# Full-size humanoid robot for research labs

## Who needs it and why
University and company labs study walking, handling and learned behaviour on a robot with human proportions. They order from our catalogue, run the robot themselves, and keep it for years.

## What it is
- A walking robot of adult size with 31 driven body axes and two five-finger hands.
- Volume: 150 a year.
- A premium product: capability and repair count for more than price, but parts must suit small lots.

## Targets
- Height upright: 1.5 to 1.85 m.
- Mass with battery: 60 kg at most, so that two people can lift it.
- Walks through an 800 mm doorway with its arms hanging.
- Holds 3 kg in each hand at arm's length.
- Walks at 4 km/h on a level floor.
- Runs one hour of mixed standing and walking on a charge.
- Sees ahead, and sees the floor before its feet.

## Supply and safety
- On-board battery, 48 V nominal. No point may exceed 60 V DC.
- The battery can be charged in place, and changed without taking off a cover.
- A latching emergency stop cuts the drives' power even if the software hangs.
- It hangs from the lab's hoist by two points at the shoulders, and survives being caught there.

## Surroundings
- Indoors, dry, 10 to 35 °C.
- No loops of cable outside the body, where they could snag.

## Service
- The lab can change joint drives, cameras and worn soles with hand tools.
- Few kinds of spare drive.

## Open
Materials, processes and suppliers are the designer's choice.

# The design

**1. What each joint must carry**

I size at the brief's limits: 60 kg plus 3 kg in each hand is 66 kg, or 647 N. For a hard landing I take three times that, 1.9 kN.

- Knee, one leg, bent 39°: the knee stands 134 mm ahead of the load line, so 647 × 0.134 = 87 N m.
- Hip roll, one leg: the hip is 119 mm from the middle, so 647 × 0.119 = 77 N m.
- Ankle: the toe is 152 mm ahead and the sole's edge 54 mm out, so 98 N m in pitch and 35 N m in roll.
- Shoulder, arm level: 3 × 9.81 × 0.535 = 15.7 N m. An arm of about 4.5 kg, centred 0.2 m out, adds 8.8 N m. Total 24.5 N m.

**2. Two joint modules for 23 of the 31 axes**

Each leg gets six axes, each arm seven, the waist three and the neck two.

- The large module is 90 mm across and 54 long: 1.42 N m × 50 × 0.85 = 60 N m rated, 150 peak. Six serve hip pitch, hip roll and knee.
- The medium one is 64 by 52: 0.48 × 59 × 0.85 = 24 N m rated, 60 peak. Seventeen serve hip yaw, ankles, waist, shoulders, arm yaw and elbows.

One size for all would mean fewer spares. But the large module's bought parts weigh 0.82 kg against 0.41, so 17 more would add 7 kg and use up the mass limit before their heavier cases are counted.

Both have a cycloidal reducer, a crossed-roller output bearing, two encoders, a driver board and a 9 mm cable bore. Neck and forearm twist need less, so they use bought 40 mm servos of 10 N m peak.

**3. Keeping the knee's motor out of the knee**

A module on the knee axis is simplest, but its bought parts alone, 0.82 kg at 440 mm from the hip, add 0.16 kg m² to every swing. At 100 mm they add 0.008. So the module sits at the top of the thigh, and a crank, a rod and an equal lever on the shank form a parallelogram with a ratio of one.

The crank is 32 mm. The rod's force is 150 / 0.032 = 4.7 kN at 70° of bend. With the leg straight the effective lever is only 10.9 mm, and full torque would give 13.7 kN. The module's output bearing has a static rating of 7.2 kN and can't take that alone. A second crank web therefore runs in a needle bearing in a cheek plate, and the output bearing's share falls to about 6.8 kN. The cheek also boxes the thigh's head against sideways bending.

**4. Two motors for each ankle**

A medium module on each ankle axis would give 60 N m in pitch, where 98 is needed. Two modules in the calf, with rods to the heel, add up: 2 × 60 × 34/36 = 113 N m in pitch, and 2 × 60 × 15.5/36 = 51.7 N m in roll, each with the foot level and the other at rest. Their weight also stays higher. The foot turns on a steel cross in bronze bushes.

The waist works the same way, with 120 N m in pitch and 99 in roll. Its cross is hollow for the leg cables.

**5. What carries the leg at the hip**

- Roll: the cradle is held between the module and a 6804 bearing in front. Half a hard landing and hip pitch's 150 N m over 95 mm put 0.95 + 1.6 = 2.5 kN on the 6804, against about 2.3. It must be larger, unless the module's bearing is shown to take enough of that moment.
- Yaw: hip roll's 150 N m arrives as a tilting moment. On the medium module's 38 mm roller circle it would be 2 × 150 / 0.038 = 7.9 kN, against a rating of 4.7. A separate 60 × 76 × 8 crossed-roller bearing sees 2 × 150 / 0.068 = 4.4 kN, against 8.7. Hip pitch's 150 N m at the same time and a hard landing's thrust make it 6.2 + 0.44 × 1.9 = 7.1 kN. The module turns the hub through a sliding toothed driver, so the two bearings can't strain each other. The waist's yaw joint is the same.
- Pitch: the axes slope 20° down outward. The roll drive's peak alone puts 2 × 150 / 0.058 = 5.2 kN on the large output bearing, against 7.2. A hard landing on a spread leg would come on top and could overload it, so the software must avoid that. It can't rule out a stumble, so this joint needs a larger bearing outside its module, as yaw has. The two pitch modules nearly meet in the middle of the pelvis, so the hips must widen for it; its size and weight, and the added roll torque, are to be worked out.

**6. A wrist in a forearm that tapers to 50 mm**

A 64 mm module doesn't fit there. Two 20 mm linear servos give 2 × 210 × 0.017 = 7.1 N m rated in pitch with the wrist straight, against 2.8 N m from the load. At 60° of pitch I estimate 207 N of their 210, still to be tested. That is too close for an estimate, so the 17 mm lever must grow; beyond 18 mm, the servos' 32 mm stroke must grow too. The hands are bought complete.

**7. Power, stop and cables**

- A 13S pack of 48 × 9.5 = 456 Wh slides in from the back on two rails. A brake resistor cuts in at 57.4 V, below the 60 V limit.
- The stop button has two contacts. Each opens its own bank of switch transistors, and the banks are in series, so the controller can't hold the drives on.
- There are no brakes. A stopped robot sinks, so it is started and stopped seated or hanging. Pressed in mid-step, the button drops it on whoever stands there: near people it must walk on a slack hoist line, and elsewhere a radio stop must open both banks from out of its reach. Like the other changes I ask for, this isn't in the model that follows, and must be made before release.
- Most cables cross a joint through its module's bore, and are gripped or tied beside it. Past the knee they run inside its guard.
- One depth camera looks ahead and one down; a small lidar hangs in the head's opening.

**8. How the pieces are made at 150 a year**

- Leg and arm frames, pelvis: 7075, milled. Casting tools wouldn't pay, and pockets take out the weight.
- Yokes, brackets, cranks, crosses: 42CrMo4, milled, where a thin section carries a joint's whole moment.
- Module cases: 6061, turned.
- Torso: six 6061 plates, 8 mm thick, milled flat.
- Chest and back: thermoformed ABS, which suits large shallow shells in small lots.
- Thigh, shank and forearm covers, knee drums, hip roll covers, shoes: PC-ABS, moulded with draft. Their tools must serve for years.
- Smaller covers with side bosses and undercuts: printed PA12.
- Dowelled pairs, except the knee's two crank webs, are reamed while screwed together, and stay marked sets.

**9. Order of assembly**

1. Build and test each module on the bench.
2. Fit the waist module and both hip pitch modules to the pelvis.
3. Add the hip yokes, roll modules, cradles, front arms, yaw modules and yaw bearings.
4. Add thigh, knee module, shank, knee rod, second crank web and cheek; then the foot and the calf drives. Set the rods with the sole level.
5. Build the waist drive and torso frame, then boards, arms, hands and neck.
6. Thread and tie the cables, test the stop, zero the joints.
7. Fit the remaining covers and the head's shells with their cameras, and slide in the battery.

**10. Check against the brief**

- 31 axes, two hands: met.
- Height: met, 65 + 370 + 440 + 100 + 452 + 234 = 1,661 mm.
- Mass: 53 kg estimated, so met on paper; to be weighed.
- Doorway: met, about 0.6 m with the arms hanging 7° out.
- 3 kg at arm's length: met at the shoulder for short holds (60 N m peak); the hands' grip is to be tested. Missed without a time limit, since 24.5 N m is just over the 24 rated. The medium motor must be rated 0.55 N m, for a slightly longer stack: 0.55 × 59 × 0.85 = 27.6 N m, which leaves 3 N m in case the arm is heavier than I guess.
- 4 km/h: to be tested. Hips and knees reach 690°/s.
- One hour: to be tested. It allows a mean of 456 W.
- Sight ahead and down: met on the cameras' axes, the lower of which meets the floor about 1.3 m ahead. How near the feet the view reaches is to be tested.
- 48 V, under 60 V: met from the pack, 13 × 4.2 = 54.6 V. Not shown in braking: the resistor takes 57.4² / 2.7 = 1.2 kW, but one knee can return up to 150 × 12 = 1.8 kW. The drivers must limit braking to what resistor and pack accept; braking peaks to be tested.
- Charging and battery change: met. The pack has its own socket, and four screws hold it.
- Emergency stop: met by its circuit; to be tested.
- Hoist: two M6 eyes. A catch at three times 60 kg puts 883 N on each, 39 mm outside the side plate's screws. If the top plate bears that bending alone, the two 7 mm strips beside its neck hole see 34,400 / 149 = 231 MPa, close to the yield of 6061. The plate must be of 7075, which yields at about 500. Catch to be tested.
- 10 to 35 °C: to be tested. Fans cool the torso; the joints cool through their cases.
- Cables: met, no loop hangs outside. At the hips short stretches lie bare between the brackets.
- Few spare drives: met, two modules, one servo and one cylinder.
- Service with hand tools: partly missed. The three yaw modules of hips and waist sit behind bearings that must be drawn first. The brow camera is bonded to its window, and sole and shoe to the foot plate, so each is changed as a unit. The yaw bearings are clamped anyway, so their seats, like that of hip pitch's new bearing, must let them slide out by hand. The shoe must be fixed to the foot plate alone, and the sole screwed to the plate from below.
- Years of use: not shown. The life of reducers, bearings, bushes and flexed cables, and the links' fatigue, must be worked out for a walking load, then tested.
- Cost: not costed.

Limits and trade-offs, open until the labs have agreed to them:

- Full knee torque on a straight leg nearly uses up the output bearing, so the software must limit it there. How far depends on the bearing's true share, to be worked out.
- Standing on one leg asks 77 N m of the hip and 87 of a bent knee, above the 60 rated, so it can't last. The controller must set the other foot down before the motors overheat.
- The ankle's two motors share pitch and roll. With the full load over a front corner of the sole, 74 N m in pitch and 31 in roll would ask 125 % of one motor's peak. The controller must keep the load off those corners, or the robot falls. A crank under 36 / 1.25 = 28.8 mm would bear it; the range and speed it leaves must be worked out before release.
- Rising on one leg from a 90° bend would take 183 N m, which the knee doesn't have.
- A spare for a piece of a marked set must be reamed to its mate.
- The pelvis and the leg frames are drawn with square edges, which the shop must break by hand.

design.py (build123d, millimetres) builds the pieces and their assembly, and ends with product, the parts list, where each made piece names the folder of its shop programs. Its other words: bodies: what moves as one, the first standing still; joins: how the copies of a body hold; joints: a tree, each at 0 in the pose drawn; loops: pins that close a linkage; couples: gears, screws, belts and cables; order: each copy with the way it comes from, and how far; show: about six seconds of the product at work; yearly: how many are made in a year; spec: the ratings, loads, sizes and flows of such a product; drives: what moves each axis; tools: tool points with their payload; balances: it walks, flies, swims or balances; harnesses: wires and cables with their ends, holds and runs, cut to length; tolerances: datums, sizes and fits that matter, by piece. Part 1 of 6:

FILE: design.py
"""Full-size humanoid robot: 31 body axes and two five-finger hands.

Each link is drawn upright, for the robot's left side (+x), facing -y, about the joint that carries it.
"""
import math
from bisect import bisect
from collections import defaultdict
from contextlib import contextmanager
from dataclasses import dataclass
from functools import cache
from itertools import accumulate

from build123d import *


# ---------------------------------------------------------------- standard sizes
PITCH = {2: 0.4, 2.5: 0.45, 3: 0.5, 4: 0.7, 5: 0.8, 6: 1.0, 8: 1.25}  # ISO 261 coarse
CLEAR = {2: 2.4, 2.5: 2.9, 3: 3.4, 4: 4.5, 5: 5.5, 6: 6.6, 8: 9.0}  # ISO 273 medium
HEAD = {2: 3.8, 2.5: 4.5, 3: 5.5, 4: 7.0, 5: 8.5, 6: 10.0, 8: 13.0}  # ISO 4762
KEY = {2: 1.5, 2.5: 2.0, 3: 2.5, 4: 3.0, 5: 4.0, 6: 5.0, 8: 6.0}
PLAY = 0.04  # a pilot is this much under its bore
TIGHT, SHRUNK = 0.02, 0.07  # interference of a press fit, and of a ring gear in its warmed housing
SNUG, RUNNING = 0.01, 0.025  # an m6 dowel or a k5 journal is this much over its size, an f7 pin this much under
NIP = 0.2  # left open between parts that clamp a bearing's ring, whose width may be 0.12 short
LEAD = 0.4  # lead-in chamfer
DOWEL, LARGE_DOWEL = (4, 10), (5, 12)  # ISO 2338 m6: diameter, length


# ---------------------------------------------------------------- joint modules
@dataclass(frozen=True)
class Module:
    """A joint module along z. The output face is z = 0 and the case lies below it."""
    name: str
    case_d: float
    nose_d: float
    plate: float  # thickness of the frame that it is bolted to
    mount_circle: float
    mount_m: float
    out_circle: float
    out_m: float
    flange_t: float
    clamp_circle: float
    rear_circle: float
    rear_m: float
    bearing: tuple  # crossed rollers: bore, outside, width
    gear_d: float
    gear_end: float
    gear_pin_d: float
    throw: float  # of the reducer's eccentric
    input_bearing: tuple  # behind the cams: bore, outside, width
    stator_d: float
    gap_d: float
    hub_d: float
    iron: float  # length of the motor's stack, for 19 kPa of shear in the gap at the rated torque
    ratio: int
    rated: float
    peak: float

    def z(self, station):
        """A station of the motor's stack, which is counted from the reducer's datum."""
        iron_end = STACK["iron"] + self.iron
        spigot = iron_end + END_TURN + COIL_GAP
        own = {"nose": STACK["input bearing"] + self.input_bearing[2], "iron end": iron_end, "spigot": spigot, "case end": spigot + 1, "dish": spigot + BELL_WEB}
        return -self.gear_end - (STACK | own)[station]

    @property
    def seat(self):
        return -self.plate - JOINT_GAP

    @property
    def ring_r(self):
        return self.case_d / 2 + self.mount_m - 1

    @property
    def board_d(self):
        return self.stator_d + 1

    @property
    def race_end(self):
        return LIP + self.bearing[2]

    @property
    def shoulder_d(self):
        return self.bearing[0] + 5

    @property
    def pin_circle(self):
        return self.bearing[1] - 3

    @property
    def discs(self):
        """Where the two cycloid discs begin and end."""
        return self.z("input bearing") + 1.4, -self.race_end - 2.5

    @property
    def cage_floor(self):
        """Of the needle cage's raceway in the carrier."""
        return -self.flange_t - NEEDLE_CAGE[2] - 0.4


LARGE = Module("Large", 90, 72, 7, 82, 4, 40, 5, 9, 40, 84.5, 3, (50, 66, 8), 75, 29, 2, 0.45, (17, 30, 7), 78, 56, 48, 15, 50, 60, 150)
MEDIUM = Module("Medium", 64, 50, 6, 58, 3, 24, 4, 8, 23, 59.5, 2.5, (30, 46, 8), 52, 27, 1.2, 0.25, (17, 26, 5), 54, 36, 29, 12.5, 59, 24, 60)
STACK = {"input bearing": -4, "ring back": -3.4, "iron": -1, "hub end": 8, "rear bearing": 8.5, "web front": 12.5,
         "web": 15, "shaft end": 15, "encoder hub": 15.3, "rotor ring": 17.7, "ring end": 18.6, "board": 20, "board top": 21.6,
         "bell end": 22.6, "roof": 24, "back": 25}
END_TURN, COIL_GAP, BELL_WEB, REAR_SCREW = 2, 0.4, 1.5, 16
JOINT_GAP = 1  # between a frame or a module's nose and the link that turns on it
LIP = 3
PILOT_D, PILOT_H = 16, 2
CABLE_BORE, TUBE_D = 9, 11
ECCENTRIC_D, ECCENTRIC_BORE, CAM_D = 14, 11.6, 15
NEEDLE_CAGE, DRIVE_DOG = (14, 18, 4), (5, 2.5)  # ahead of the cams: bore, outside, width; the eccentric's two dogs: width, length
DOG_SLOT = 5.1  # in the rotor shaft; retaining compound fills the room beside the dogs
ROTOR_BEARING = (17, 23, 4)  # 6703
WAVE_SPRING = (20, 22.6, 0.3, 1, 1.5)  # behind the rear rotor bearing: bore, outside, strip, fitted and free height
ROTOR_MAGNET, OUTPUT_MAGNET = (30, 36, 2), (11, 15, 3)  # encoder rings: bore, outside, width
ROTOR_SENSOR_R, OUTPUT_SENSOR_R = 18.25, 8.75  # each sees 40 to 47 mT from its own ring; the other's 7 and 1 mT are calibrated out
POLE_PAIRS = 7  # of the motor, and of the rotor's encoder ring, whose field therefore dies away within a few mm
THERMAL_PAD, TRANSISTOR_H = (7, 190, 350), 1  # from the transistors to the end bell: width, from and to which angle
DRIVE_PIN_D, DRIVE_PIN_PLAY = 3.5, 0.06  # retaining compound fills the play, so that all three pins go in, and all three bear
YAW_BEARING, YAW_BEARING_Z = (60, 76, 8), 2  # the crossed rollers that carry a leg or the torso, and how far from the output face they begin
YAW_SEAT_D, YAW_SEAT_FLAT, YAW_CIRCLES, YAW_RING_T, YAW_LAP = 90, 42, (51, 82), 2.5, 5  # their seat, and the two rings that clamp them
YAW_DRIVER_D, YAW_TOOTH, YAW_FLOAT = 32, (6, 14), 0.8  # the hub's six teeth: width, radius to the middle of their tips; its end float on the driver
YAW_PLAY = 0.08  # a tooth is this much under its slot
BOARD_T = 1.6
SOCKET_X, SOCKET_SLOT = 15.5, (16.6, 32, 0.5)  # the driver's two sockets, and the windows over them: width, length, y
TIE_BRIDGE, TIE_SLOT, TIE_PITCH = (7.5, -20.5), (5, 2.2), 5  # a bar between two slots at each plug, for a 2.5 cable tie
SOCKET_PEGS = (4.7, 8.5, 3)  # Molex Micro-Fit 3.0, 1 x 4, on the medium driver: apart, place, diameter
TRUNK_PINS, SPUR_PEG = (7.2, 12.5, 2.7), (29.5, 2.5)  # on the large driver: AMASS XT60PW, likewise, and x, y of the peg of a Micro-Fit 3.0, 2 x 2
TRUNK_SLOT, SPUR_SLOT, TRUNK_BRIDGE = (-24, 15.5), (11.5, -14, 12.5), 29  # their windows: y, y and width, y, y; y of the tie's bridge
COVER_BORE = 12
PHASE_PIN_D, PHASE_ANGLES = 1.8, (210, 270, 330)
THERMISTOR_PIN_D, THERMISTOR_ANGLES = 0.5, (63, 56)
BOLTS, REAR_BOLTS = 6, 4

# ---------------------------------------------------------------- axes: range from the upright stance, degrees a second
# Ankle, waist and wrist have each range in full alone, and about 60 % of both together; the controller also keeps limb from limb
AXES = {"hip pitch": ((-130, 60), 690), "hip roll": ((-20, 90), 690), "hip yaw": ((-90, 90), 690), "knee": ((0, 135), 690),
        "ankle pitch": ((-45, 35), 460), "ankle roll": ((-22, 22), 460),
        "waist yaw": ((-90, 90), 460), "waist roll": ((-25, 25), 340), "waist pitch": ((-30, 30), 340),
        "shoulder pitch": ((-170, 90), 570), "shoulder roll": ((-10, 150), 570), "arm yaw": ((-100, 100), 570), "elbow": ((-130, 0), 570),
        "forearm twist": ((-90, 90), 740), "wrist pitch": ((-60, 60), 400), "wrist deviation": ((-40, 40), 400),
        "neck yaw": ((-70, 70), 340), "neck pitch": ((-30, 30), 340),
        "thumb swing": ((0, 88), 120), "thumb": ((0, 30), 120), "thumb tip": ((0, 55), 220)}
FINGERS = {"index": (-28.5, -70), "middle": (-9.5, -73), "ring": (9.5, -71), "little": (28.5, -66)}  # knuckles: y, z
AXES |= {f"{finger}{part}": ((0, bend), 150) for finger in FINGERS for part, bend in (("", 90), (" tip", 80))}
POSE = {"hip pitch": -18, "hip roll": 3, "hip yaw": -6, "knee": 39, "shoulder pitch": 8, "shoulder roll": 7,
        "left arm yaw": 10, "right arm yaw": 5, "left elbow": -28, "right elbow": -32, "thumb swing": 10}
POSE |= {f"{finger}{part}": bend for finger in FINGERS for part, bend in (("", 9), (" tip", 8))}

# ---------------------------------------------------------------- skeleton
HIP_X, HIP_SLOPE, HIP_PITCH_Y = 119, 20, 38
THIGH, SHANK, ANKLE_HEIGHT = 440, 370, 65
WAIST_Y, WAIST_FACE, WAIST_Z = -43, 58, 100
SPINE_Y = -35  # the waist's cross, from the middle of the torso
SHOULDER_X, SHOULDER_Z, UPPER_ARM, FOREARM = 192, 356, 246, 194
NECK_FACE, NECK_Z = 422, 452
WALL, SEAM, GLUE_LINE, BOSS_D, BOSS_FLOOR = 1.6, 0.3, 0.1, 9.5, 2.5  # sintered covers
INSERT_D, INSERT_L, TIE_D = 4, 6, 8.5  # M3 inserts, and the bosses that tie two moulded halves
GROOVE, CHIN_ROW, ELBOW_SEAM = (0.8, 0.5), 2, 160  # a styling seam: width, depth; the head's row that it follows, and its angle on the elbow's barrel
MOULD_WALL, DRAFT, SKIN_DRAFT, PAD_T = 2.4, 0.012, 0.025, 3.2  # moulded covers; draft in mm a mm
SHUT_OFF = 0.055  # lean of a cover's end where cavity and core shut on each other
GATE_RELIEF = 14, 0.5  # room for what is left of a gate: length, depth
THIGH_GATES, SHANK_GATES = {-1: -250, 1: -225}, {-1: -150, 1: -125}  # z of the front and rear halves' gates, on the inner flank
FOREARM_GATE = -56  # z; the halves are gated on opposite flanks

# ---------------------------------------------------------------- pelvis and hip
PITCH_FACE, ROLL_FACE, YAW_FACE = 55, 42, -34  # output faces, from the hip's centre
DRUM_D, DRUM_STEPS, DRUM_BOTTOM, DRUM_CAP_D = (YAW_SEAT_D, 86, 77), (47, 36), -4, 82
PELVIS_WALL, CHEEK_HALF, CHEEK_BOLT = (47.5, 64), 30, (56, 20)
YOKE_T, YOKE_ARM, YOKE_CABLE = 9, 20, (35, 17)
HIP_BEARING, HIP_RING_D, HIP_RING_CIRCLE, HIP_WASHER_CIRCLE = (20, 32, 7), 60, 48, 14  # 6804
FRONT_ARM_Y, CRADLE_T = (-50, -42), 8
ADAPTER_RECESS, ADAPTER_T, ADAPTER_FLOOR, ADAPTER_BOLT, ADAPTER_DOWEL = 38, 13, 5, (13, 22.5), 25

# ---------------------------------------------------------------- leg
KNEE_DRIVE_Z, KNEE_DRUM_D, KNEE_DRUM_X = -100, 103, (20.5, 67)
KNEE_CRANK, KNEE_CRANK_ANGLE, KNEE_CRANK_T, KNEE_ROD_X = 32, 110, 8, (-16.5, -8.5)
KNEE_BEARING, KNEE_BALL = (15, 26, 9), (22, 12)  # GE15C: bore, outside, width of the outer ring; diameter and width of the inner
KNEE_HUB, KNEE_FORK, KNEE_SEAT_D, KNEE_COLLAR_D, ROD_PIN_D, PIN_BOSS_R = 8, (17, 27), 16, 21, 12, 11  # hub and fork: half widths
THRUST_WASHER, ROD_SPACER_D, ROD_FLOAT = (12.2, 20, 0.48), 14.4, 0.1  # beside the rod's eyes: bore, outside, thickness; their end float
CRANK_WEB, CRANK_BEARING, THIGH_CHEEK = (17.1, 23), (15, 28, 13), (24, 32)  # the second web and its cheek, from the output face; NA4902
THIGH_FLANGE_T, THIGH_HEAD, CHEEK_FOOT = 6.5, (30.5, 39, -69), (0, 22, -197, -149)  # the head's two ribs: y, y, lowest z; the foot: y, y, z, z
KNEE_GUARD, KNEE_CAP_D = (45, 38, 39), 70  # radius in the middle and at the sides, half width
THIGH_SIDE, THIGH_RIBS, SHANK_SIDE = 20, (-195, -285), 21
CALF_DRIVES = {"upper": (-1, 3, -100), "lower": (1, -8.5, -170)}  # the side that the output faces, y, z
CALF_FACE, ANKLE_CRANK, HEEL_LEVER, HEEL_POST = 22, 36, 34, 9
CRANK_T, BALL_D, BALL_W, WIDE_BALL_W, ROD_END, ROD_THREAD, PUSH_ROD_D = 7, 14, 9, 13, 26, 10, 8
WIDE_BALL_D, LEVER_PIN_D, LEVER_BOSS = 16, 8, 8  # the rods' lower ends, their pin, and the metal round its axis
ROD_END_NECK, LOCK_NUT = 15, (6, 10, 3)  # where a rod end's thread begins; ISO 4035: thread, across flats, height
PUSH_RODS = {"upper": 270, "lower": 200, "waist": 88}  # between the balls
ANKLE_CROSS, WAIST_CROSS, CROSS_PIN_D, LUG_T, LUG_R = 12, 17, 8, 7, 10  # crosses: half widths
WAIST_FLOAT = 0.1  # off each side of the waist's cross, whose two cheeks are pieces of their own
GROMMETS = {"Small": (7, 7), "Medium": (9, 6), "Large": (14, 14)}  # hole, panel: at hand, shoulder, waist
GRIPS = {"Base grip": (9, 8, 6.1), "Waist grip": (COVER_BORE, 1, 6.1), "Trunk grip": (COVER_BORE, 1, 4.3), "Roll grip": (COVER_BORE, 1, 5.2),
         "Yoke grip": (7, 7, 4.3)}  # grommets that close on the legs' cables: hole, panel, bore
SOLE_T, SOLE_BED, FOOT_PLATE_T = 13, (0.89, -147, 93), 7
FOOT_OUTLINE = ((0, -152), (29, -143), (48, -114), (54, -76), (48, -25), (45, 25), (45, 62), (31, 89), (0, 98))  # half of it: x, y

# ---------------------------------------------------------------- torso
WAIST_DRIVE_X, WAIST_DRIVE_Z, WAIST_CRANK, PLATFORM_T = 38, 88, 32, 7
PLATE_T, BASE_Z, TOP_Z, SIDE_X, SIDE_Y = 8, 126, 400, 60, (-52, 68)
BULKHEAD_Y, BATTERY = -14, (112, 84, 188)
BATTERY_RAIL, RAIL_Z, RAIL_Y, RAIL_PLAY = (7, 10), 218, (-2, 66), 0.4  # width and height; the pack's grooves run on them
DOCK_BLADE, DOCK_GUIDE = (3.5, 1.5, 7, 8), (9.5, 4, 14)  # contacts: x, thickness, height, and how far they go into the pack; guide pins: x, diameter, likewise
SHOULDER_FACE, POD_FLANGE, POD_CIRCLE, YOKE_SWEEP = 136, 87.5, 80, 104
POWER_BOARD, POWER_BOARD_Z, COMPUTER, COMPUTER_Z = (110, 96), 190, (104, 96, 38), 310
FAN, SINK_FAN = (40, 32, 20), (60, 50, 15)  # size, between the bolts, thickness
RESISTOR, RESISTOR_FEET, BRAKE_OHMS = (49, 14, 15), (39.7, 21.4), 2.7  # 50 W aluminium housing, and its two fixing holes
PANEL_Z, PANEL_TRAY, PANEL_T, BUTTON_D = 358, (108, 36), 6, 16  # the service panel in the back
EYE_X, SPACER_H, STANDOFF_L = 103, 6, 80
SHEET, SKIRT_TOP = 2.5, (37, 70)  # the skirt's edge in front and at the flanks
BACK_SEAM, FORM_DRAFT = 6, 0.045
TORSO_SEAM = ((15, 278, 0), (BACK_SEAM, 160, 0), (BACK_SEAM, 120, 7), (14, 112, 7))  # y, z, radius
ARMHOLE = ((-22, 425), (-62, 388, 50), (-67, 284, 50), (64, 276, 45), (62, 388, 50), (26, 425))
SERVO_D, SERVO_L, SERVO_CIRCLES = 40, 40, (30, 22)  # small strain-wave actuator: case and output bolts

# ---------------------------------------------------------------- arm
ARM_ROLL_FACE, ARM_SEAM, CUP_D, CUP_BORE, CUP_TOP = -28, -110, 72, 65, -40
ELBOW_FACE, ELBOW_BARREL_R, CHEEK_T, BRIDGE_Z = 25, 36.5, 6, -50
WRIST_OFFSET, HAND_FACE, HAND_SPIGOT, WRIST_LEVER, WRIST_PIN_D = 12, -18, (34, 8), (12, 17), 5
WRIST_Y, WRIST_CROSS, WRIST_BUSH = -5, 5, (6, 3.5, 10, 0.5)  # the pitch axis; half the cross; its bushes: outside, length, and their flanges'
CYLINDER_D, CYLINDER_Y, CYLINDER_TOP, CYLINDER_STROKE, CYLINDER_FORCES = 20, 9, -104, 32, (210, 400)  # forces: rated and peak
STUD_BALL_D, STUD_NECK_D, STUD_M, STUD_POST, TOP_POST, CUFF_TOP = 10, 4.4, 5, 4, 4.8, 6  # posts: half widths
STUD_Y = WRIST_Y + WRIST_LEVER[1]
HAND_LEAD = (9, -6)
FINGER_W, PHALANX, FINGERTIP, THUMB_AT, THUMB_SPREAD = 13, 30, 38, (-6, -32, -17), 60

# ---------------------------------------------------------------- skins: rows of z, x0, x1, y0, y1, fullness (back, front), widest at y
THIGH_SEAM, SHANK_SEAM = -2, -1  # y, where a cover is widest and its mould parts
THIGH_SKIN = [(-435, -38, 38, -49.5, 30, (2.8, 3.6)), (-400, -41, 41, -53, 32, (2.8, 3.3)), (-350, -47, 47, -58, 38, (2.7, 3)), (-290, -53, 53, -64, 46, (2.6, 2.8)),
              (-225, -57, 57, -68, 53, (2.6, 2.8)), (-175, -56, 56, -63, 52, (2.6, 2.8)), (-121, -52, 52, -52, 46, (2.5, 2.7))]
SHANK_SKIN = [(-346, -28, 28, -23, 38, (5.5, 2.6)), (-300, -31, 32.5, -26, 47, (6.5, 2.4)), (-250, -37, 39, -37, 51, (6.5, 2.4)),
              (-195, -43, 46, -50, 52, (5.2, 2.9)), (-150, -46, 47, -52, 58, (5.2, 2.9)), (-105, -47, 46, -46, 61, (5.2, 2.9)),
              (-75, -46, 44, -42, 54, (5.2, 2.9)), (-43, -39, 39, -41, 29, (4.5, 2.9))]
THIGH_SKIN, SHANK_SKIN = ([(*row, seam) for row in rows] for rows, seam in ((THIGH_SKIN, THIGH_SEAM), (SHANK_SKIN, SHANK_SEAM)))
SHOE_SKIN = [(SOLE_T, 1, -151, 98), (24, 0.97, -148, 97.2), (36, 0.92, -134, 96), (48, 0.85, -104, 94), (60, 0.78, -70, 92), (74, 0.7, -47, 89)]  # z, width, toe, heel
TORSO_SKIN = [(10, -58, 58, -62, 33, 3, 15), (36, -86, 86, -76, 56, 3.6, 15), (70, -111, 111, -85, 78, 4.1, 15), (115, -113, 113, -88, 84, 4, 15),
              (170, -119, 119, -95, 86, 4, 15), (220, -128, 128, -102, 87, 4, 15), (272, -140, 140, -107, 88, 4, 15), (315, -142, 142, -106, 88, 4, 15),
              (360, -140, 140, -95, 84, 4, 15), (390, -134, 134, -79, 74.5, 4, 15), (412, -122.5, 122.5, -60.5, 61.5, 4, 15), (421, -114, 114, -50, 54, 4, 15)]
HEAD_SKIN = [(-14, -39, 39, -39, 39, 2, 0), (2, -42, 42, -42, 42, 2, 0), (24, -46, 46, -45, 45, 2.2, 0), (48, -62, 62, -51, 53, 2.6, 0),
             (78, -73, 73, -53, 62, 2.8, 0), (112, -76, 76, -55, 68, (3, 3.4), 0), (160, -75, 75, -63, 70, (3, 4), 0), (192, -69, 69, -55, 66, (3, 4.2), 0),
             (217, -59, 59, -49, 55, (2.8, 4), 0), (229, -41, 41, -36, 38, (2.6, 3), 0), (234, -14, 14, -12, 13, 2.2, 0)]
SHOULDER_SKIN = [(ARM_SEAM + 0.8, -41, 41, -41, 41, 2, 0), (-75, -41, 41, -41, 41, 2, 0), (-42, -41, 41, -41, 41, 2.5, 0), (-15, -40, 40, -40, 40, 3.4, 0),
                 (40, -40, 40, -40, 40, 3.6, 0)]
ARM_SKIN = [(-220, -38, 38, -13, 36, (3, 5), 2), (-200, -39, 39, -15, 38, (2.8, 5), 2), (-182, -40, 40, -27, 39.5, (2.5, 3.4), 1), (-155, -41, 41, -39, 41, (2.1, 2.3), 0),
            (ARM_SEAM - 0.8, -41, 41, -41, 41, 2, 0)]
FOREARM_SKIN = [(-FOREARM - 2, -25, 25, -25, 25, 2.2, 0), (-160, -29, 29, -29, 29, 2.2, 0), (-115, -34, 34, -33, 34, 2.2, 0),
                (-78, -39, 39, -33, 38, (2.3, 2.8), 0), (-56, -42, 42, -27, 39, (2.5, 3.6), 0), (-40, -42, 42, -23.5, 37, (2.6, 4), 0)]
CAMERA = (90, 25, 20)
FACE_OPENING = ((60, 144, 14), (60, 92, 70), (30, 48, 16))  # half of it: x, z, radius
BROW_WINDOW, BROW_CAMERA_Z, NECKLINE = (97, 193, 220), 206, ((44, 391, 12), (74, 425))


# ================================================================ sketches and features
CUT, KEEP = Mode.SUBTRACT, Mode.INTERSECT
X, Y, Z = Vector(1, 0, 0), Vector(0, 1, 0), Vector(0, 0, 1)
HERE = Location()


def polar(r, angle, u=0.0, v=0.0):
    return u + r * math.cos(math.radians(angle)), v + r * math.sin(math.radians(angle))


def facing(point, way, x=None):
    """A frame at the point, with its z along the way."""
    way = Vector(way).normalized()
    x = x or (Y if abs(way.X) > 0.7 else X)
    return Plane(point, x_dir=x - way * x.dot(way), z_dir=way).location


def circle_of(at, diameter, count=BOLTS, start=30, z=0.0):
    return [at * Pos(*polar(diameter / 2, start + 360 * k / count), z) for k in range(count)]


def disc(d, u=0.0, v=0.0):
    return Pos(u, v) * Face(Wire.make_circle(d / 2))


def outline(*corners):
    """A sketch through corners (u, v), or (u, v, radius) where the corner is rounded."""
    with BuildSketch() as sketch:
        Polygon(*[c[:2] for c in corners], align=None)
        for u, v, radius in (c for c in corners if len(c) == 3 and c[2]):
            fillet(sketch.vertices().sort_by_distance((u, v, 0))[0], radius)
    return sketch.sketch


def rect(u0, u1, v0, v1, r=0.0):
    return outline((u0, v0, r), (u1, v0, r), (u1, v1, r), (u0, v1, r))


def lobes(*circles):
    """A sketch drawn tight round circles (u, v, radius), anticlockwise; a negative radius is a hollow."""
    spans = []
    for (u0, v0, r0), (u1, v1, r1) in zip(circles, circles[1:] + circles[:1]):
        out = math.degrees(math.atan2(v1 - v0, u1 - u0) - math.acos((r0 - r1) / math.hypot(u1 - u0, v1 - v0)))
        spans.append((Vector(polar(r0, out, u0, v0)), Vector(polar(r1, out, u1, v1))))
    with BuildSketch() as sketch:
        with BuildLine():
            for (a, b), (c, _) in zip(spans, spans[1:] + spans[:1]):
                Line(a, b)
                TangentArc(b, c, tangent=b - a)
        make_face()
    return sketch.sketch


def along_z(sketch, z0, z1, mode=Mode.ADD, at=HERE):
    """Extrudes a sketch drawn in x, y."""
    return extrude(at * Pos(0, 0, z0) * sketch, amount=z1 - z0, dir=Plane(at).z_dir, mode=mode)


def along_x(sketch, x0, x1, mode=Mode.ADD):
    """Extrudes a sketch drawn in y, z."""
    return along_z(sketch, x0, x1, mode, Plane.YZ.location)


def along_y(sketch, y0, y1, mode=Mode.ADD):
    """Extrudes a sketch drawn in x, z."""
    return along_z(sketch, -y0, -y1, mode, Plane.XZ.location)


def turned(*corners, at=HERE, mode=Mode.ADD):
    """Revolves a section through corners (diameter, z), or (diameter, z, chamfer)."""
    with BuildSketch() as section:
        Polygon(*[(c[0] / 2, c[1]) for c in corners], align=None)
        for d, z, size in (c for c in corners if len(c) == 3):
            chamfer(section.vertices().sort_by_distance((d / 2, z, 0))[0], size)
    return revolve(at * Plane.XZ.location * section.sketch, Axis(at.position, Plane(at).z_dir), mode=mode)


def holes(places, *steps):
    """Stepped holes (diameter, depth, ...) that go in along -z of each place."""
    for d, depth in zip(steps[::2], steps[1::2]):
        add([place * Pos(0, 0, -depth) * Solid.make_cylinder(d / 2, depth) for place in places], mode=CUT)


def tapped(places, m, depth):
    """Blind threads, drilled three pitches deeper than they are tapped."""
    holes(places, m, depth, m - PITCH[m], depth + 3 * PITCH[m])


def counterbored(places, m, through, sink=None):
    holes(places, CLEAR[m], through)
    if sink != 0:
        holes(places, HEAD[m] + 0.6, sink or m + 0.2)


def lead_in(places, d):
    """Chamfers the mouths of bores."""
    add([place * Pos(0, 0, -LEAD) * Solid.make_cone(d / 2, d / 2 + LEAD, LEAD) for place in places], mode=CUT)


def countersunk(places, m, depth):
    """For ISO 10642 heads, whose tops lie at the places."""
    holes(places, CLEAR[m], depth)
    add([place * Pos(0, 0, -0.62 * m) * Solid.make_cone(m / 2, 1.12 * m + 2, 0.62 * m + 2) for place in places], mode=CUT)


def dowel_holes(places, dowel, through=0):
    """Reamed holes for dowels, which stand half in each of two pieces."""
    d, length = dowel
    depth = through or length / 2 + 1
    holes(places, d, depth)
    add([place * Solid.make_cone(d / 2, 0, 0.3 * d) for place in facing_back(over(places, -depth))], mode=CUT)


def facing_back(places):
    return [place * Rot(180, 0, 0) for place in places]


def module_seat(m, at):
    """The pilot bore and sunk bolt circle that take a module's case."""
    holes([at * Pos(0, 0, -JOINT_GAP)], m.nose_d, m.plate)
    lead_in([at * facing((0, 0, m.seat), -Z)], m.nose_d)
    counterbored(circle_of(at, m.mount_circle, z=-JOINT_GAP), m.mount_m, m.plate)


def output_seat(m, at, thick, sink=None, bore=PILOT_D - 2):
    """The pilot bore and sunk bolt circle by which a link sits on a module's output."""
    holes([at * facing((0, 0, 0), -Z)], bore, thick, PILOT_D, PILOT_H + 0.5)
    lead_in([at * facing((0, 0, 0), -Z)], PILOT_D)
    counterbored(circle_of(at, m.out_circle, z=thick), m.out_m, thick, sink)


def yaw_boss():
    return disc(YAW_SEAT_D) & rect(-YAW_SEAT_D, YAW_SEAT_D, -YAW_SEAT_FLAT, YAW_SEAT_FLAT)


def yaw_bolts(at, outer, z=0.0):
    return circle_of(at, YAW_CIRCLES[outer], *((8, 22.5) if outer else (10, 0)), z)


def yaw_seat(at):
    """A medium module's seat, and in line with it that of the large bearing which takes the joint's tilting moment."""
    _, outside, width = YAW_BEARING
    mouth = YAW_BEARING_Z + width - NIP
    holes([at * Pos(0, 0, mouth)], outside - SNUG, width - NIP, outside - YAW_LAP, mouth + JOINT_GAP)
    lead_in([at * Pos(0, 0, mouth)], outside - SNUG)
    tapped(yaw_bolts(at, True, mouth), 3, 9)
    module_seat(MEDIUM, at)


# ================================================================ standard parts
def make_cap_screw(m, length):
    with BuildPart() as screw:
        turned((0, -length), (m, -length, 0.12 * m), (m, 0), (HEAD[m], 0), (HEAD[m], m, 0.1 * m), (0, m))
        with BuildSketch(Plane.XY.offset(m)):
            RegularPolygon(KEY[m] / 2, 6, major_radius=False)
        extrude(amount=-0.55 * m, mode=CUT)
    return screw.part


def make_sunk_screw(m, length):
    with BuildPart() as screw:
        turned((0, -length), (m, -length, 0.1 * m), (m, -0.62 * m), (2.24 * m, 0), (0, 0))
        with BuildSketch():
            RegularPolygon((KEY[m] - 0.5) / 2, 6, major_radius=False)
        extrude(amount=-0.44 * m, mode=CUT)
    return screw.part


def make_button_screw(m, length):
    with BuildPart() as screw:
        turned((0, -length), (m, -length, 0.1 * m), (m, 0), (1.75 * m, 0), (1.75 * m, 0.55 * m), (0, 0.55 * m))
        fillet(screw.edges().sort_by(Axis.Z)[-1], 0.45 * m)
        with BuildSketch(Plane.XY.offset(0.55 * m)):
            RegularPolygon((KEY[m] - 1) / 2, 6, major_radius=False)
        extrude(amount=-0.35 * m, mode=CUT)
    return screw.part


def make_ring(bore, outside, width, z=0.0):
    with BuildPart() as ring:
        turned((bore, z), (outside, z), (outside, z + width), (bore, z + width))
    return ring.part


def make_inner_ring(bore, outside, width):
    return make_ring(bore, bore + 0.32 * (outside - bore), width)


def make_outer_ring(bore, outside, width):
    """With the rolling elements and their seals."""
    return make_ring(bore + 0.32 * (outside - bore) + 0.1, outside, width)


def make_plain_inner_ring(bore, ball_d, width):
    with BuildPart() as ring:
        Sphere(ball_d / 2)
        along_z(disc(2 * ball_d) - disc(bore), -width / 2, width / 2, KEEP)
    return ring.part


def make_plain_outer_ring(ball_d, outside, width):
    with BuildPart() as ring:
        Cylinder(outside / 2, width)
        Sphere((ball_d + PLAY) / 2, mode=CUT)
    return ring.part


def make_nut(m, flats, height):
    with BuildPart() as nut:
        with BuildSketch():
            RegularPolygon(flats / 2, 6, major_radius=False, rotation=30)
            Circle(m / 2, mode=CUT)
        extrude(amount=height)
    return nut.part


def make_dowel(d, length, puller=0):
    with BuildPart() as pin:
        turned((0, 0), (d + SNUG, 0, d / 10), (d + SNUG, length, d / 10), (0, length))
        if puller:
            holes([Pos(0, 0, length)], puller, 8)
    return pin.part


def make_cable_bush():
    with BuildPart() as bush:
        turned((CABLE_BORE - 1.2, -6.4), (CABLE_BORE - 0.1, -6.4), (CABLE_BORE - 0.1, 0), (CABLE_BORE + 0.8, 0), (CABLE_BORE + 0.8, 0.6), (CABLE_BORE - 1.2, 0.6, 0.5))
    return bush.part


def make_grommet(hole, panel, bore=None):
    bore = bore or hole - 1.4
    with BuildPart() as grommet:
        turned((bore, -0.8, 0.5), (hole + 2, -0.8), (hole + 2, 0), (hole, 0), (hole, panel), (hole + 2, panel), (hole + 2, panel + 0.8), (bore, panel + 0.8, 0.5))
    return grommet.part


# ================================================================ the pieces of a joint module
def make_housing(m):
    """Everything goes in from the back. The pin ring stops on the bearing, short of its own step, and so clamps it."""
    race_d, step, end = m.bearing[1], NIP - m.race_end - 1, m.z("case end")
    back = facing((0, 0, end), -Z)
    with BuildPart() as housing:
        turned((race_d - 3, -JOINT_GAP, LEAD), (m.nose_d - PLAY, -JOINT_GAP, LEAD), (m.nose_d - PLAY, m.seat), (m.case_d, m.seat, LEAD),
               (m.case_d, end, LEAD), (m.stator_d, end, LEAD), (m.stator_d, m.z("iron")), (m.gear_d, m.z("iron"), LEAD),
               (m.gear_d, step), (race_d - TIGHT, step, LEAD), (race_d - TIGHT, -LIP), (race_d - 3, -LIP))
        tapped(circle_of(HERE, m.mount_circle, z=m.seat), m.mount_m, 2 * m.mount_m + 2.5)
        tapped(circle_of(back, m.rear_circle, REAR_BOLTS, 45), m.rear_m, math.ceil(REAR_SCREW + m.z("back") - end + 1))
        if m is LARGE:
            holes(circle_of(back, m.rear_circle, 2, 0), CLEAR[m.rear_m], 1)  # for the tips of a cap's screws
    return housing.part


def clamp_bolts(m, z=0.0):
    """They draw flange and carrier, which don't touch each other, onto the output bearing's inner ring."""
    return circle_of(HERE, m.clamp_circle, 3, 60, z)


def drive_pins(m, z=0.0):
    return circle_of(HERE, m.out_circle, 3, 0, z)


def make_output_flange(m):
    """Its tube leads the cable through the motor, and carries the output encoder's ring."""
    seat_d, end = m.bearing[0] + SNUG, m.z("ring end")
    with BuildPart() as flange:
        turned((CABLE_BORE, PILOT_H, 1), (PILOT_D - PLAY, PILOT_H, LEAD), (PILOT_D - PLAY, 0), (m.shoulder_d, 0, LEAD), (m.shoulder_d, -LIP),
               (seat_d, -LIP), (seat_d, -m.flange_t, LEAD), (TUBE_D - PLAY, -m.flange_t), (TUBE_D - PLAY, end, 0.2), (CABLE_BORE, end, 0.3))
        holes(circle_of(HERE, m.out_circle), m.out_m, m.flange_t)
        holes(drive_pins(m), DRIVE_PIN_D, m.flange_t)
        counterbored(clamp_bolts(m), 3, m.flange_t)
    return flange.part


def make_lip_seal(m):
    """Drawn free: its lip is 0.4 under the flange, and its rim 0.2 over the bore."""
    shaft, bore = m.shoulder_d, m.bearing[1] - 3
    with BuildPart() as seal:
        turned((shaft + 1, 0), (bore + 0.2, 0), (bore + 0.2, 2), (shaft + 1.6, 2), (shaft - 0.4, 0.7))
    return seal.part


def make_pin_ring(m):
    """The cycloidal reducer's fixed ring has one pin more than a disc has lobes. The input bearing is bonded into its boss, inside the motor."""
    race_d, rim_d, back, front = m.bearing[1], m.gear_d + SHRUNK, m.z("ring back"), m.z("input bearing")
    seat_d, step = m.input_bearing[1] + PLAY, m.z("iron") + COIL_GAP
    boss_d = min(seat_d + 6, m.hub_d - 2 * COIL_GAP)
    with BuildPart() as ring:
        turned((m.pin_circle, -m.race_end), (race_d - 0.2, -m.race_end), (race_d - 0.2, -m.race_end - 1), (rim_d, -m.race_end - 1, 0.6),
               (rim_d, back), (seat_d + 8, back), (seat_d + 8, step), (boss_d, step), (boss_d, m.z("nose")), (seat_d, m.z("nose"), 0.3),
               (seat_d, front), (seat_d - 2, front), (seat_d - 2, front + 1), (m.pin_circle, front + 1))
        add(posts(circle_of(HERE, m.pin_circle, m.ratio + 1, 3, front + 1), m.gear_pin_d, m.discs[1] - front - 1))
    return ring.part


def make_disc_carrier(m):
    """Two cycloid discs on the output carrier, whose three pins drive the flange. A turn of the eccentric moves them on by one lobe."""
    low, top = m.discs
    with BuildPart() as carrier:
        along_z(disc(m.pin_circle - m.gear_pin_d - 0.1), low, top)  # both discs drawn on centre
        holes(circle_of(HERE, m.pin_circle - 4 * m.throw, m.ratio, 3, top), m.gear_pin_d, top - low)
        along_z(disc(m.shoulder_d), top, -m.race_end)
        along_z(disc(m.bearing[0] - PLAY), -m.race_end, -m.flange_t - NIP)
        add(posts(drive_pins(m, -m.race_end), DRIVE_PIN_D - DRIVE_PIN_PLAY, m.race_end - 1))
        holes(clamp_bolts(m, -m.flange_t - NIP), 3, 7)
        holes([HERE], CAM_D + 2 * m.throw + 0.2, -low, NEEDLE_CAGE[1] + SNUG, -m.cage_floor)
    return carrier.part


def make_eccentric(m):
    """A hardened hollow shaft with two opposed cams between its own two journals. The rotor shaft sits on its tail and drives it by two dogs."""
    (low, top), (wide, long) = m.discs, DRIVE_DOG
    d, journal, nose, front = ECCENTRIC_D - RUNNING, m.input_bearing[0] + SNUG, m.z("nose"), m.z("input bearing")
    with BuildPart() as shaft:
        turned((0, m.z("hub end") + 0.5), (d, m.z("hub end") + 0.5, 0.3), (d, nose), (journal, nose), (journal, front), (journal + 2, front),
               (journal + 2, front + 1), (d, front + 1), (d, -m.flange_t - NIP, 0.3), (0, -m.flange_t - NIP))
        along_z(disc(journal - 0.1) & rect(-journal, journal, (RUNNING - wide) / 2, (wide - RUNNING) / 2), nose - long, nose)
        along_z(disc(CAM_D, m.throw), low, (low + top) / 2)
        along_z(disc(CAM_D, -m.throw), (low + top) / 2, top)
        holes([HERE], ECCENTRIC_BORE, -m.z("back"))
    return shaft.part


def phase_pins(m):
    return [polar(m.stator_d / 2 - 4, angle) for angle in PHASE_ANGLES]


def thermistor_pins(m):
    return [polar(m.stator_d / 2 - 4, angle) for angle in THERMISTOR_ANGLES]


def stator_pins(m):
    return [(PHASE_PIN_D, *pin) for pin in phase_pins(m)] + [(THERMISTOR_PIN_D, *pin) for pin in thermistor_pins(m)]


def make_stator(m):
    """Iron, twelve potted coils, and pins for the three phases and the winding's thermistor, which are soldered into the driver board."""
    with BuildPart() as stator:
        along_z(disc(m.stator_d - PLAY), m.z("iron end"), m.z("iron"))
        holes([HERE], m.gap_d, -m.z("back"))
        with BuildSketch(Plane.XY.offset(m.z("iron end") - END_TURN)):
            with PolarLocations((m.stator_d + m.gap_d) / 4 - 0.5, 12):
                RectangleRounded((m.stator_d - m.gap_d) / 2 - 3, m.gap_d / 4.2, 2)
        extrude(amount=m.iron + 2 * END_TURN)
        for pin in stator_pins(m):
            along_z(disc(*pin), m.z("board top") - 1, m.z("iron end"))
    return stator.part


def make_rotor(m):
    """Magnets on a steel sleeve, whose rib stops on the back of the shaft's hub."""
    rib = m.z("hub end")
    with BuildPart() as rotor:
        turned((m.hub_d, m.z("iron")), (m.gap_d - 1, m.z("iron")), (m.gap_d - 1, m.z("iron end")), (m.hub_d, m.z("iron end")),
               (m.hub_d, rib - 1), (m.hub_d - 1, rib - 1), (m.hub_d - 1, rib), (m.hub_d, rib))
    return rotor.part


def make_rotor_shaft(m):
    journal, nose, hub_end, end = ROTOR_BEARING[0] + SNUG, m.z("nose"), m.z("hub end"), m.z("shaft end")
    with BuildPart() as shaft:
        turned((ECCENTRIC_D, nose, 0.3), (journal + 2, nose), (journal + 2, nose - 0.5), (m.hub_d - PLAY, nose - 0.5, 0.2), (m.hub_d - PLAY, hub_end, 0.2),
               (journal + 1.8, hub_end), (journal + 1.8, m.z("rear bearing")), (journal, m.z("rear bearing")), (journal, end, 0.3),
               (ECCENTRIC_D - 2, end, 0.3), (ECCENTRIC_D - 2, hub_end), (ECCENTRIC_D, hub_end))
        with BuildSketch(Plane.XY.offset(nose)):
            SlotCenterToCenter(journal + 2, DOG_SLOT)
        extrude(amount=-DRIVE_DOG[1] - NIP, mode=CUT)
    return shaft.part


def make_wave_spring():
    """Three waves, drawn at their free height about the middle of their room."""
    bore, outside, strip, _, free = WAVE_SPRING
    with BuildPart() as spring:
        for first in range(0, 360, 60):
            loft([Rot(0, 0, angle) * Pos((bore + outside) / 4, 0, (free - strip) / 2 * math.cos(math.radians(3 * angle))) * Face.make_rect((outside - bore) / 2, strip, Plane.XZ)
                  for angle in range(first, first + 61, 10)])
    return spring.part


def make_encoder_hub():
    """Aluminium, so that it draws no flux from the output's ring. It stands on the rear bearing's inner ring, at z = 0."""
    sleeve, end = (STACK[station] - STACK["rear bearing"] - ROTOR_BEARING[2] for station in ("encoder hub", "rotor ring"))
    bore, spigot, seat = ROTOR_BEARING[0] + SNUG + PLAY, ROTOR_MAGNET[0] - PLAY, end - ROTOR_MAGNET[2]
    with BuildPart() as hub:
        turned((bore, 0, 0.2), (18.8, 0), (18.8, sleeve), (spigot + 1.2, sleeve), (spigot + 1.2, seat), (spigot, seat), (spigot, end - 0.4, 0.2), (bore, end - 0.4, 0.2))
    return hub.part


def make_thermal_pad(m):
    """Its free thickness is 0.2 more than the room under the transistors."""
    wide, start, end = THERMAL_PAD
    rim = m.board_d / 2 - 1.3
    with BuildPart() as pad:
        revolve(Rot(0, 0, start) * Plane.XZ.location * rect(rim - wide, rim, m.z("board") + TRANSISTOR_H - 0.2, m.z("dish")), Axis.Z, end - start)
        holes([Pos(u, v) for u, v in phase_pins(m)], 4, -m.z("back"))
    return pad.part


def make_end_bell(m):
    """Its web steps back round the rotor and the coils. The rear bearing, which only steadies the rotor, slides in it against the wave spring."""
    seat_d, width = ROTOR_BEARING[1] + RUNNING, ROTOR_BEARING[2] + WAVE_SPRING[3]
    boss, end = m.z("rear bearing"), m.z("bell end")
    round_rotor = [(m.hub_d - 2, ROTOR_MAGNET[1] + 2, m.z("iron end") - 0.5)] * (m is LARGE)
    front, back = [(seat_d + 4, m.z("web front"))], [(seat_d - 2, m.z("web"))]
    for front_d, back_d, z in (*round_rotor, (m.gap_d + 1, m.gap_d - 3, m.z("spigot"))):
        front += [(front_d, front[-1][1]), (front_d, z)]
        back += [(back_d, back[-1][1]), (back_d, z - BELL_WEB)]
    with BuildPart() as bell:
        turned((seat_d, boss, LEAD), (seat_d + 4, boss, LEAD), *front, (m.stator_d - PLAY, m.z("spigot"), 0.3),
               (m.stator_d - PLAY, m.z("case end")), (m.case_d, m.z("case end"), LEAD), (m.case_d, end, LEAD), (m.board_d + 0.2, end, 0.3),
               (m.board_d + 0.2, m.z("board")), (m.board_d - 2, m.z("board")), (m.board_d - 2, m.z("dish")), *back[::-1],
               (seat_d - 2, boss - width), (seat_d, boss - width))
        holes(circle_of(HERE, m.rear_circle, REAR_BOLTS, 45), CLEAR[m.rear_m], -end)
        for d, u, v in stator_pins(m):
            holes([Pos(u, v)], d + 1.4, -end)
        holes(circle_of(HERE, m.rear_circle, 2, 0), m.rear_m, -end)
        if m is LARGE:
            holes([Pos(side * SPUR_PEG[0], SPUR_PEG[1] + 3.5) for side in (-1, 1)], 12, -end)  # under the small sockets' pins
    return bell.part


def make_driver_board(m):
    """Seen from the module's back."""
    with BuildPart() as board:
        along_z(disc(m.board_d), 0, BOARD_T)
        holes([Pos(0, 0, BOARD_T)], CABLE_BORE + 1, BOARD_T)
        for d, u, v in stator_pins(m):
            holes([Pos(-u, v, BOARD_T)], d + 0.2, BOARD_T)
        apart, y, d = TRUNK_PINS if m is LARGE else SOCKET_PEGS
        holes([Pos(a * SOCKET_X + b * apart / 2, y, BOARD_T) for a in (-1, 1) for b in (-1, 1)], d, BOARD_T)
        if m is LARGE:
            holes([Pos(side * SPUR_PEG[0], SPUR_PEG[1], BOARD_T) for side in (-1, 1)], SOCKET_PEGS[2], BOARD_T)
    return board.part


def make_module_cover(m):
    """Clamps the board's rim; the plugs lie in its windows, and their cables are tied to its bridges."""
    back = m.z("back")
    wide, long, y = SOCKET_SLOT
    with BuildPart() as cover:
        turned((m.board_d - 2, m.z("board top")), (m.board_d + 0.1, m.z("board top"), 0.2), (m.board_d + 0.1, m.z("bell end")),
               (m.case_d, m.z("bell end"), LEAD), (m.case_d, back, 0.2), (COVER_BORE, back, 0.3), (COVER_BORE, m.z("roof")), (m.board_d - 2, m.z("roof")))
        holes(circle_of(HERE, m.rear_circle, REAR_BOLTS, 45) + circle_of(HERE, m.rear_circle, 2, 0), CLEAR[m.rear_m], -back)
        with BuildSketch(Plane.XY.offset(back)):
            if m is LARGE:
                inner, middle, outer = SOCKET_X - wide / 2, SOCKET_X + wide / 2, SPUR_PEG[0] + SPUR_SLOT[0] / 2
                (low, high), (_, spur_low, spur_high) = TRUNK_SLOT, SPUR_SLOT
                add(outline((inner, low, 3.2), (middle, low, 3.2), (outer, spur_low, 3.2), (outer, spur_high, 3.2), (middle, spur_high), (middle, high, 1.2), (inner, high, 1.2)))
                mirror(about=Plane.YZ)
                with Locations((0, TRUNK_BRIDGE)), GridLocations(TIE_PITCH, 0, 2, 1):
                    SlotOverall(*TIE_SLOT, rotation=90)
            else:
                with Locations((0, y)), GridLocations(2 * SOCKET_X, 0, 2, 1):
                    RectangleRounded(wide, long, 3.2)
                with Locations((0, TIE_BRIDGE[1])), GridLocations(2 * TIE_BRIDGE[0], TIE_PITCH, 2, 2):
                    SlotOverall(*TIE_SLOT)
        extrude(amount=m.z("board top") - back, mode=CUT)
    return cover.part


# ================================================================ lofted skins
def rib_halves(x, y0, y1, z0, z1, n, mid, draft=0.0):
    """Points and end tangents of the outline across X at x: y0 to y1 wide at height mid, z0 to z1 high. n: 2 an ellipse, 3 full, 6 nearly square; (above, below) if they differ."""
    y, half, halves = (y0 + y1) / 2, (y1 - y0) / 2, []
    for high, power in zip((z1 - mid, z0 - mid), n if isinstance(n, tuple) else (n, n)):
        turns = [k * math.pi / 400 for k in range(401)]
        rise = [abs(math.sin(t)) ** (2 / power) if 0 < k < 400 else 0 for k, t in enumerate(turns)]
        fine = [Vector(x, y + (half - draft * abs(high) * r) * math.copysign(abs(math.cos(t)) ** (2 / power), math.cos(t)), mid + high * r) for t, r in zip(turns, rise)]
        run = [0, *accumulate((b - a).length for a, b in zip(fine, fine[1:]))]
        spots = [(bisect(run, s := run[-1] * k / 12) - 1, s) for k in range(1, 12)]
        points = [fine[0], *(fine[i] + (fine[i + 1] - fine[i]) * ((s - run[i]) / (run[i + 1] - run[i])) for i, s in spots), fine[-1]]
        ways = [Vector(0, -draft * abs(high), way * high).normalized() * (run[-1] / 12) for way in (1, -1)]
        halves.append((points, ways))
    return halves


def rib_line(halves):
    return Plane.ZX * Wire([Edge.make_spline(points, ways, parameters=list(range(13)), scale=False) for points, ways in halves])

def rounded(s, depth, how):
    """Rows that close the end s over depth: a "dome", a barrel about "y" or "z" (which narrows at its tip, for draft), or "flat" with an edge of that radius."""
    x, y0, y1, z0, z1, n, mid = s
    y, out = (y0 + y1) / 2, []
    for f in (0.12, 0.2, 0.3, 0.4, 0.5, 0.6, 0.7, 0.8, 0.87, 0.93, 0.97, 0.99, 1):
        fy, fz = {"dome": (f, f), "y": (1, f), "z": (f, 1 - (1 - f) ** 4 * 1.3), "flat": (1, 1)}[how]
        edge = abs(depth) * (1 - f) * (how == "flat")
        out.append((x + depth * (1 - math.sqrt(1 - f * f)), y + (y0 - y) * fy + edge, y + (y1 - y) * fy - edge, mid + (z0 - mid) * fz + edge, mid + (z1 - mid) * fz - edge, n, mid))
    return out


def even(rows):
    """Rows at even steps, on curves that pass through the given ones and never overshoot them: a loft through uneven sections bulges."""
    flat = [(*r[:5], *(r[5] if isinstance(r[5], tuple) else (r[5], r[5])), r[6]) for r in rows]
    steps = [math.hypot(b[0] - a[0], max(abs(v - u) for u, v in zip(a[1:5], b[1:5]))) for a, b in zip(flat, flat[1:])]
    rates = [[(v - u) / h for u, v in zip(a, b)] for a, b, h in zip(flat, flat[1:], steps)]
    slopes = [rates[0], *([2 * p * q / (p + q) if p * q > 0 else 0 for p, q in zip(a, b)] for a, b in zip(rates, rates[1:])), rates[-1]]
    out, count = [], min(max(round(sum(steps) / 15), 20), 40)
    for i in range(count):
        s, k = i * sum(steps) / (count - 1), 0
        while k < len(steps) - 1 and s > steps[k]:
            s, k = s - steps[k], k + 1
        t, h = s / steps[k], steps[k]
        r = [(1 + 2 * t) * (1 - t) ** 2 * a + t * (1 - t) ** 2 * h * p + t * t * (3 - 2 * t) * b + t * t * (t - 1) * h * q for a, b, p, q in zip(flat[k], flat[k + 1], slopes[k], slopes[k + 1])]
        out.append((*r[:5], (r[5], r[6]), r[7]))
    return out


def laid(rows, wall, start, end, past):
    rows = [(*r[:5], r[5] if len(r) > 5 else 2.5, r[6] if len(r) > 6 else (r[3] + r[4]) / 2) for r in rows]
    if wall:
        slope = lambda k, i: (rows[min(k + 1, len(rows) - 1)][i] - rows[max(k - 1, 0)][i]) / (rows[min(k + 1, len(rows) - 1)][0] - rows[max(k - 1, 0)][0])
        rows = [(r[0], *(r[i] + wall * math.hypot(1, slope(k, i)) * (1 if i % 2 else -1) for i in range(1, 5)), *r[5:]) for k, r in enumerate(rows)]
    for way, how in ((1, start), (-1, end)):
        first, rest = (rows[0], rows[1:]) if way > 0 else (rows[-1], rows[-2::-1])
        first = (first[0] + way * (wall if how else -past * bool(wall)), *first[1:])
        rows = ((rounded(first, way * max(how[0] - wall, 1), how[1]) if how else [first]) + rest)[::way]
    return even(rows)


def skin(rows, wall=0.0, start=None, end=None, past=0.2, draft=0.0):
    """A smooth solid along z through the rows; with a wall, the room inside it, which runs past an open end."""
    return Solid.make_loft([rib_line(rib_halves(*row, draft)) for row in laid(rows, wall, start, end, past)])


def lining(rows, wall, draft, past=0.3):
    """The room inside an open skin whose wall is even all over."""
    ribs, lines = [rib_halves(*row, draft) for row in laid(rows, 0, None, None, 0)], []
    for k, rib in enumerate(ribs):
        halves, beyond = [], X * past * ((k == len(ribs) - 1) - (k == 0))
        for turn, (points, ways), (under, _), (above, _) in zip((1, -1), rib, ribs[max(k - 1, 0)], ribs[min(k + 1, len(ribs) - 1)]):
            inward = [-Y, *(X.cross(b - a).normalized() * turn for a, b in zip(points, points[2:])), Y]
            halves.append(([p + beyond + way * wall * math.hypot(1, (b - a).dot(way) / (b - a).X) for p, way, a, b in zip(points, inward, under, above)], ways))
        lines.append(rib_line(halves))
    return Solid.make_loft(lines)


def posts(places, d=BOSS_D, length=90, draft=0.0):
    post = Solid.make_cone(d / 2, d / 2 + draft * length, length) if draft else Solid.make_cylinder(d / 2, length)
    return [place * post for place in places]


def screw_wells(places, m=3, draft=0.0):
    """Holes in a cover's bosses, whose feet stand at the places."""
    add(posts(places, CLEAR[m]) + posts(over(places, BOSS_FLOOR), HEAD[m] + 0.7, draft=draft), mode=CUT)


def over(places, thick):
    return [place * Pos(0, 0, thick) for place in places]


def pillar_tops(pillars, side, seam):
    return [place * Pos(0, 0, length) for place, length in pillars if (place.position.Y - seam) * side > 0]


def pad(top, side):
    """The seat inside a moulded half for a pillar's end. On a flank it runs out along the pull."""
    if abs(Plane(top).z_dir.Y) > 0.9:
        return posts([top], 11, 20, 0.3)[0]
    at = facing(top.position, Plane(top).z_dir + Y * side * DRAFT, Y * side)
    return along_z(outline((-4.5, -4.5, 3), (70, -7), (70, 7), (-4.5, 4.5, 3)), 0, 20, Mode.PRIVATE, at)


def tie_bosses(ties, side):
    """What stands in a moulded half where a screw from the rear (1) draws up an insert in the front (-1). The front one is cored to the wall."""
    pins = [Solid.make_cone(CLEAR[3] / 2 + 0.1, CLEAR[3] / 2, BOSS_FLOOR + 1)] if side > 0 else \
        [Solid.make_cone(INSERT_D / 2 + 0.06, INSERT_D / 2 - 0.04, INSERT_L + 2), Solid.make_cone(1.8, 1, 90)]
    boss = posts([HERE], TIE_D, draft=DRAFT)[0] - pins
    return [place * boss for place in over(ties if side > 0 else facing_back(ties), -1)]


def tie_wells(ties):
    add(posts(over(ties, BOSS_FLOOR), HEAD[3] + 0.5, draft=DRAFT), mode=CUT)


def between_ends(rows, side, lean=DRAFT):
    """A moulded half seen from the side: its ends slope, for draft."""
    (low, *_, seam), high, far = rows[0], rows[-1][0], 80
    near, slope = seam + side * SEAM / 2, far * lean
    return outline((near, low + 2), (seam + side * far, low + 2 + slope), (seam + side * far, high - 2 - slope), (near, high - 2))


def gate_relief(z, side, seam, way=-1):
    """A shallow pocket in a half's rim, for what is left of the other half's gate."""
    long, deep = GATE_RELIEF
    floor = seam + side * (SEAM / 2 + deep)
    return along_x(outline((seam, z - long / 2 - 1), (floor, z - long / 2), (floor, z + long / 2), (seam, z + long / 2 + 1)), 100 * way, 0, Mode.PRIVATE)


def wedge(angle, v, far=600):
    """The room behind a limb that the next one folds into, in y and z: beyond a line through (0, v) at that angle from +y."""
    u1, v1 = polar(far, angle, 0, v)
    return outline((0, v), (far, v), (u1, v1))


def half_of(shell, side, y):
    """The front (-1) or rear (1) half of a cover."""
    with BuildPart() as half:
        add(shell)
        split(bisect_by=Plane((0, y + side * SEAM / 2, 0), z_dir=Y * side))
    return half.part


def mirrored(part):
    with BuildPart() as other:
        add(mirror(part, Plane.YZ, mode=Mode.PRIVATE))
    return other.part


def whole(half):
    """Corners of one half, and their mirror images."""
    return [*half, *((-c[0], *c[1:]) for c in half[::-1] if c[0])]


# ================================================================ caps and small parts
WASHER_T, CLIP_RISE, CLIP_FOOT = 3.5, 4, 8
CLIP_BORES = {"Cable clip": 3.3, "Small cable clip": 3}


def cap_bolts(m):
    return circle_of(facing((0, 0, m.z("back")), -Z), m.rear_circle, 2, 0)


def cap_room(m, d, rim, room, edge, draft):
    end = m.z("back") - room
    hollow = turned((0, end), (d - 3.6 - 2 * draft * (rim - end), end, edge / 2), (d - 3.6, rim), (0, rim), mode=Mode.PRIVATE)
    return hollow - posts(cap_bolts(m), HEAD[m.rear_m] + 3.4, draft=draft)
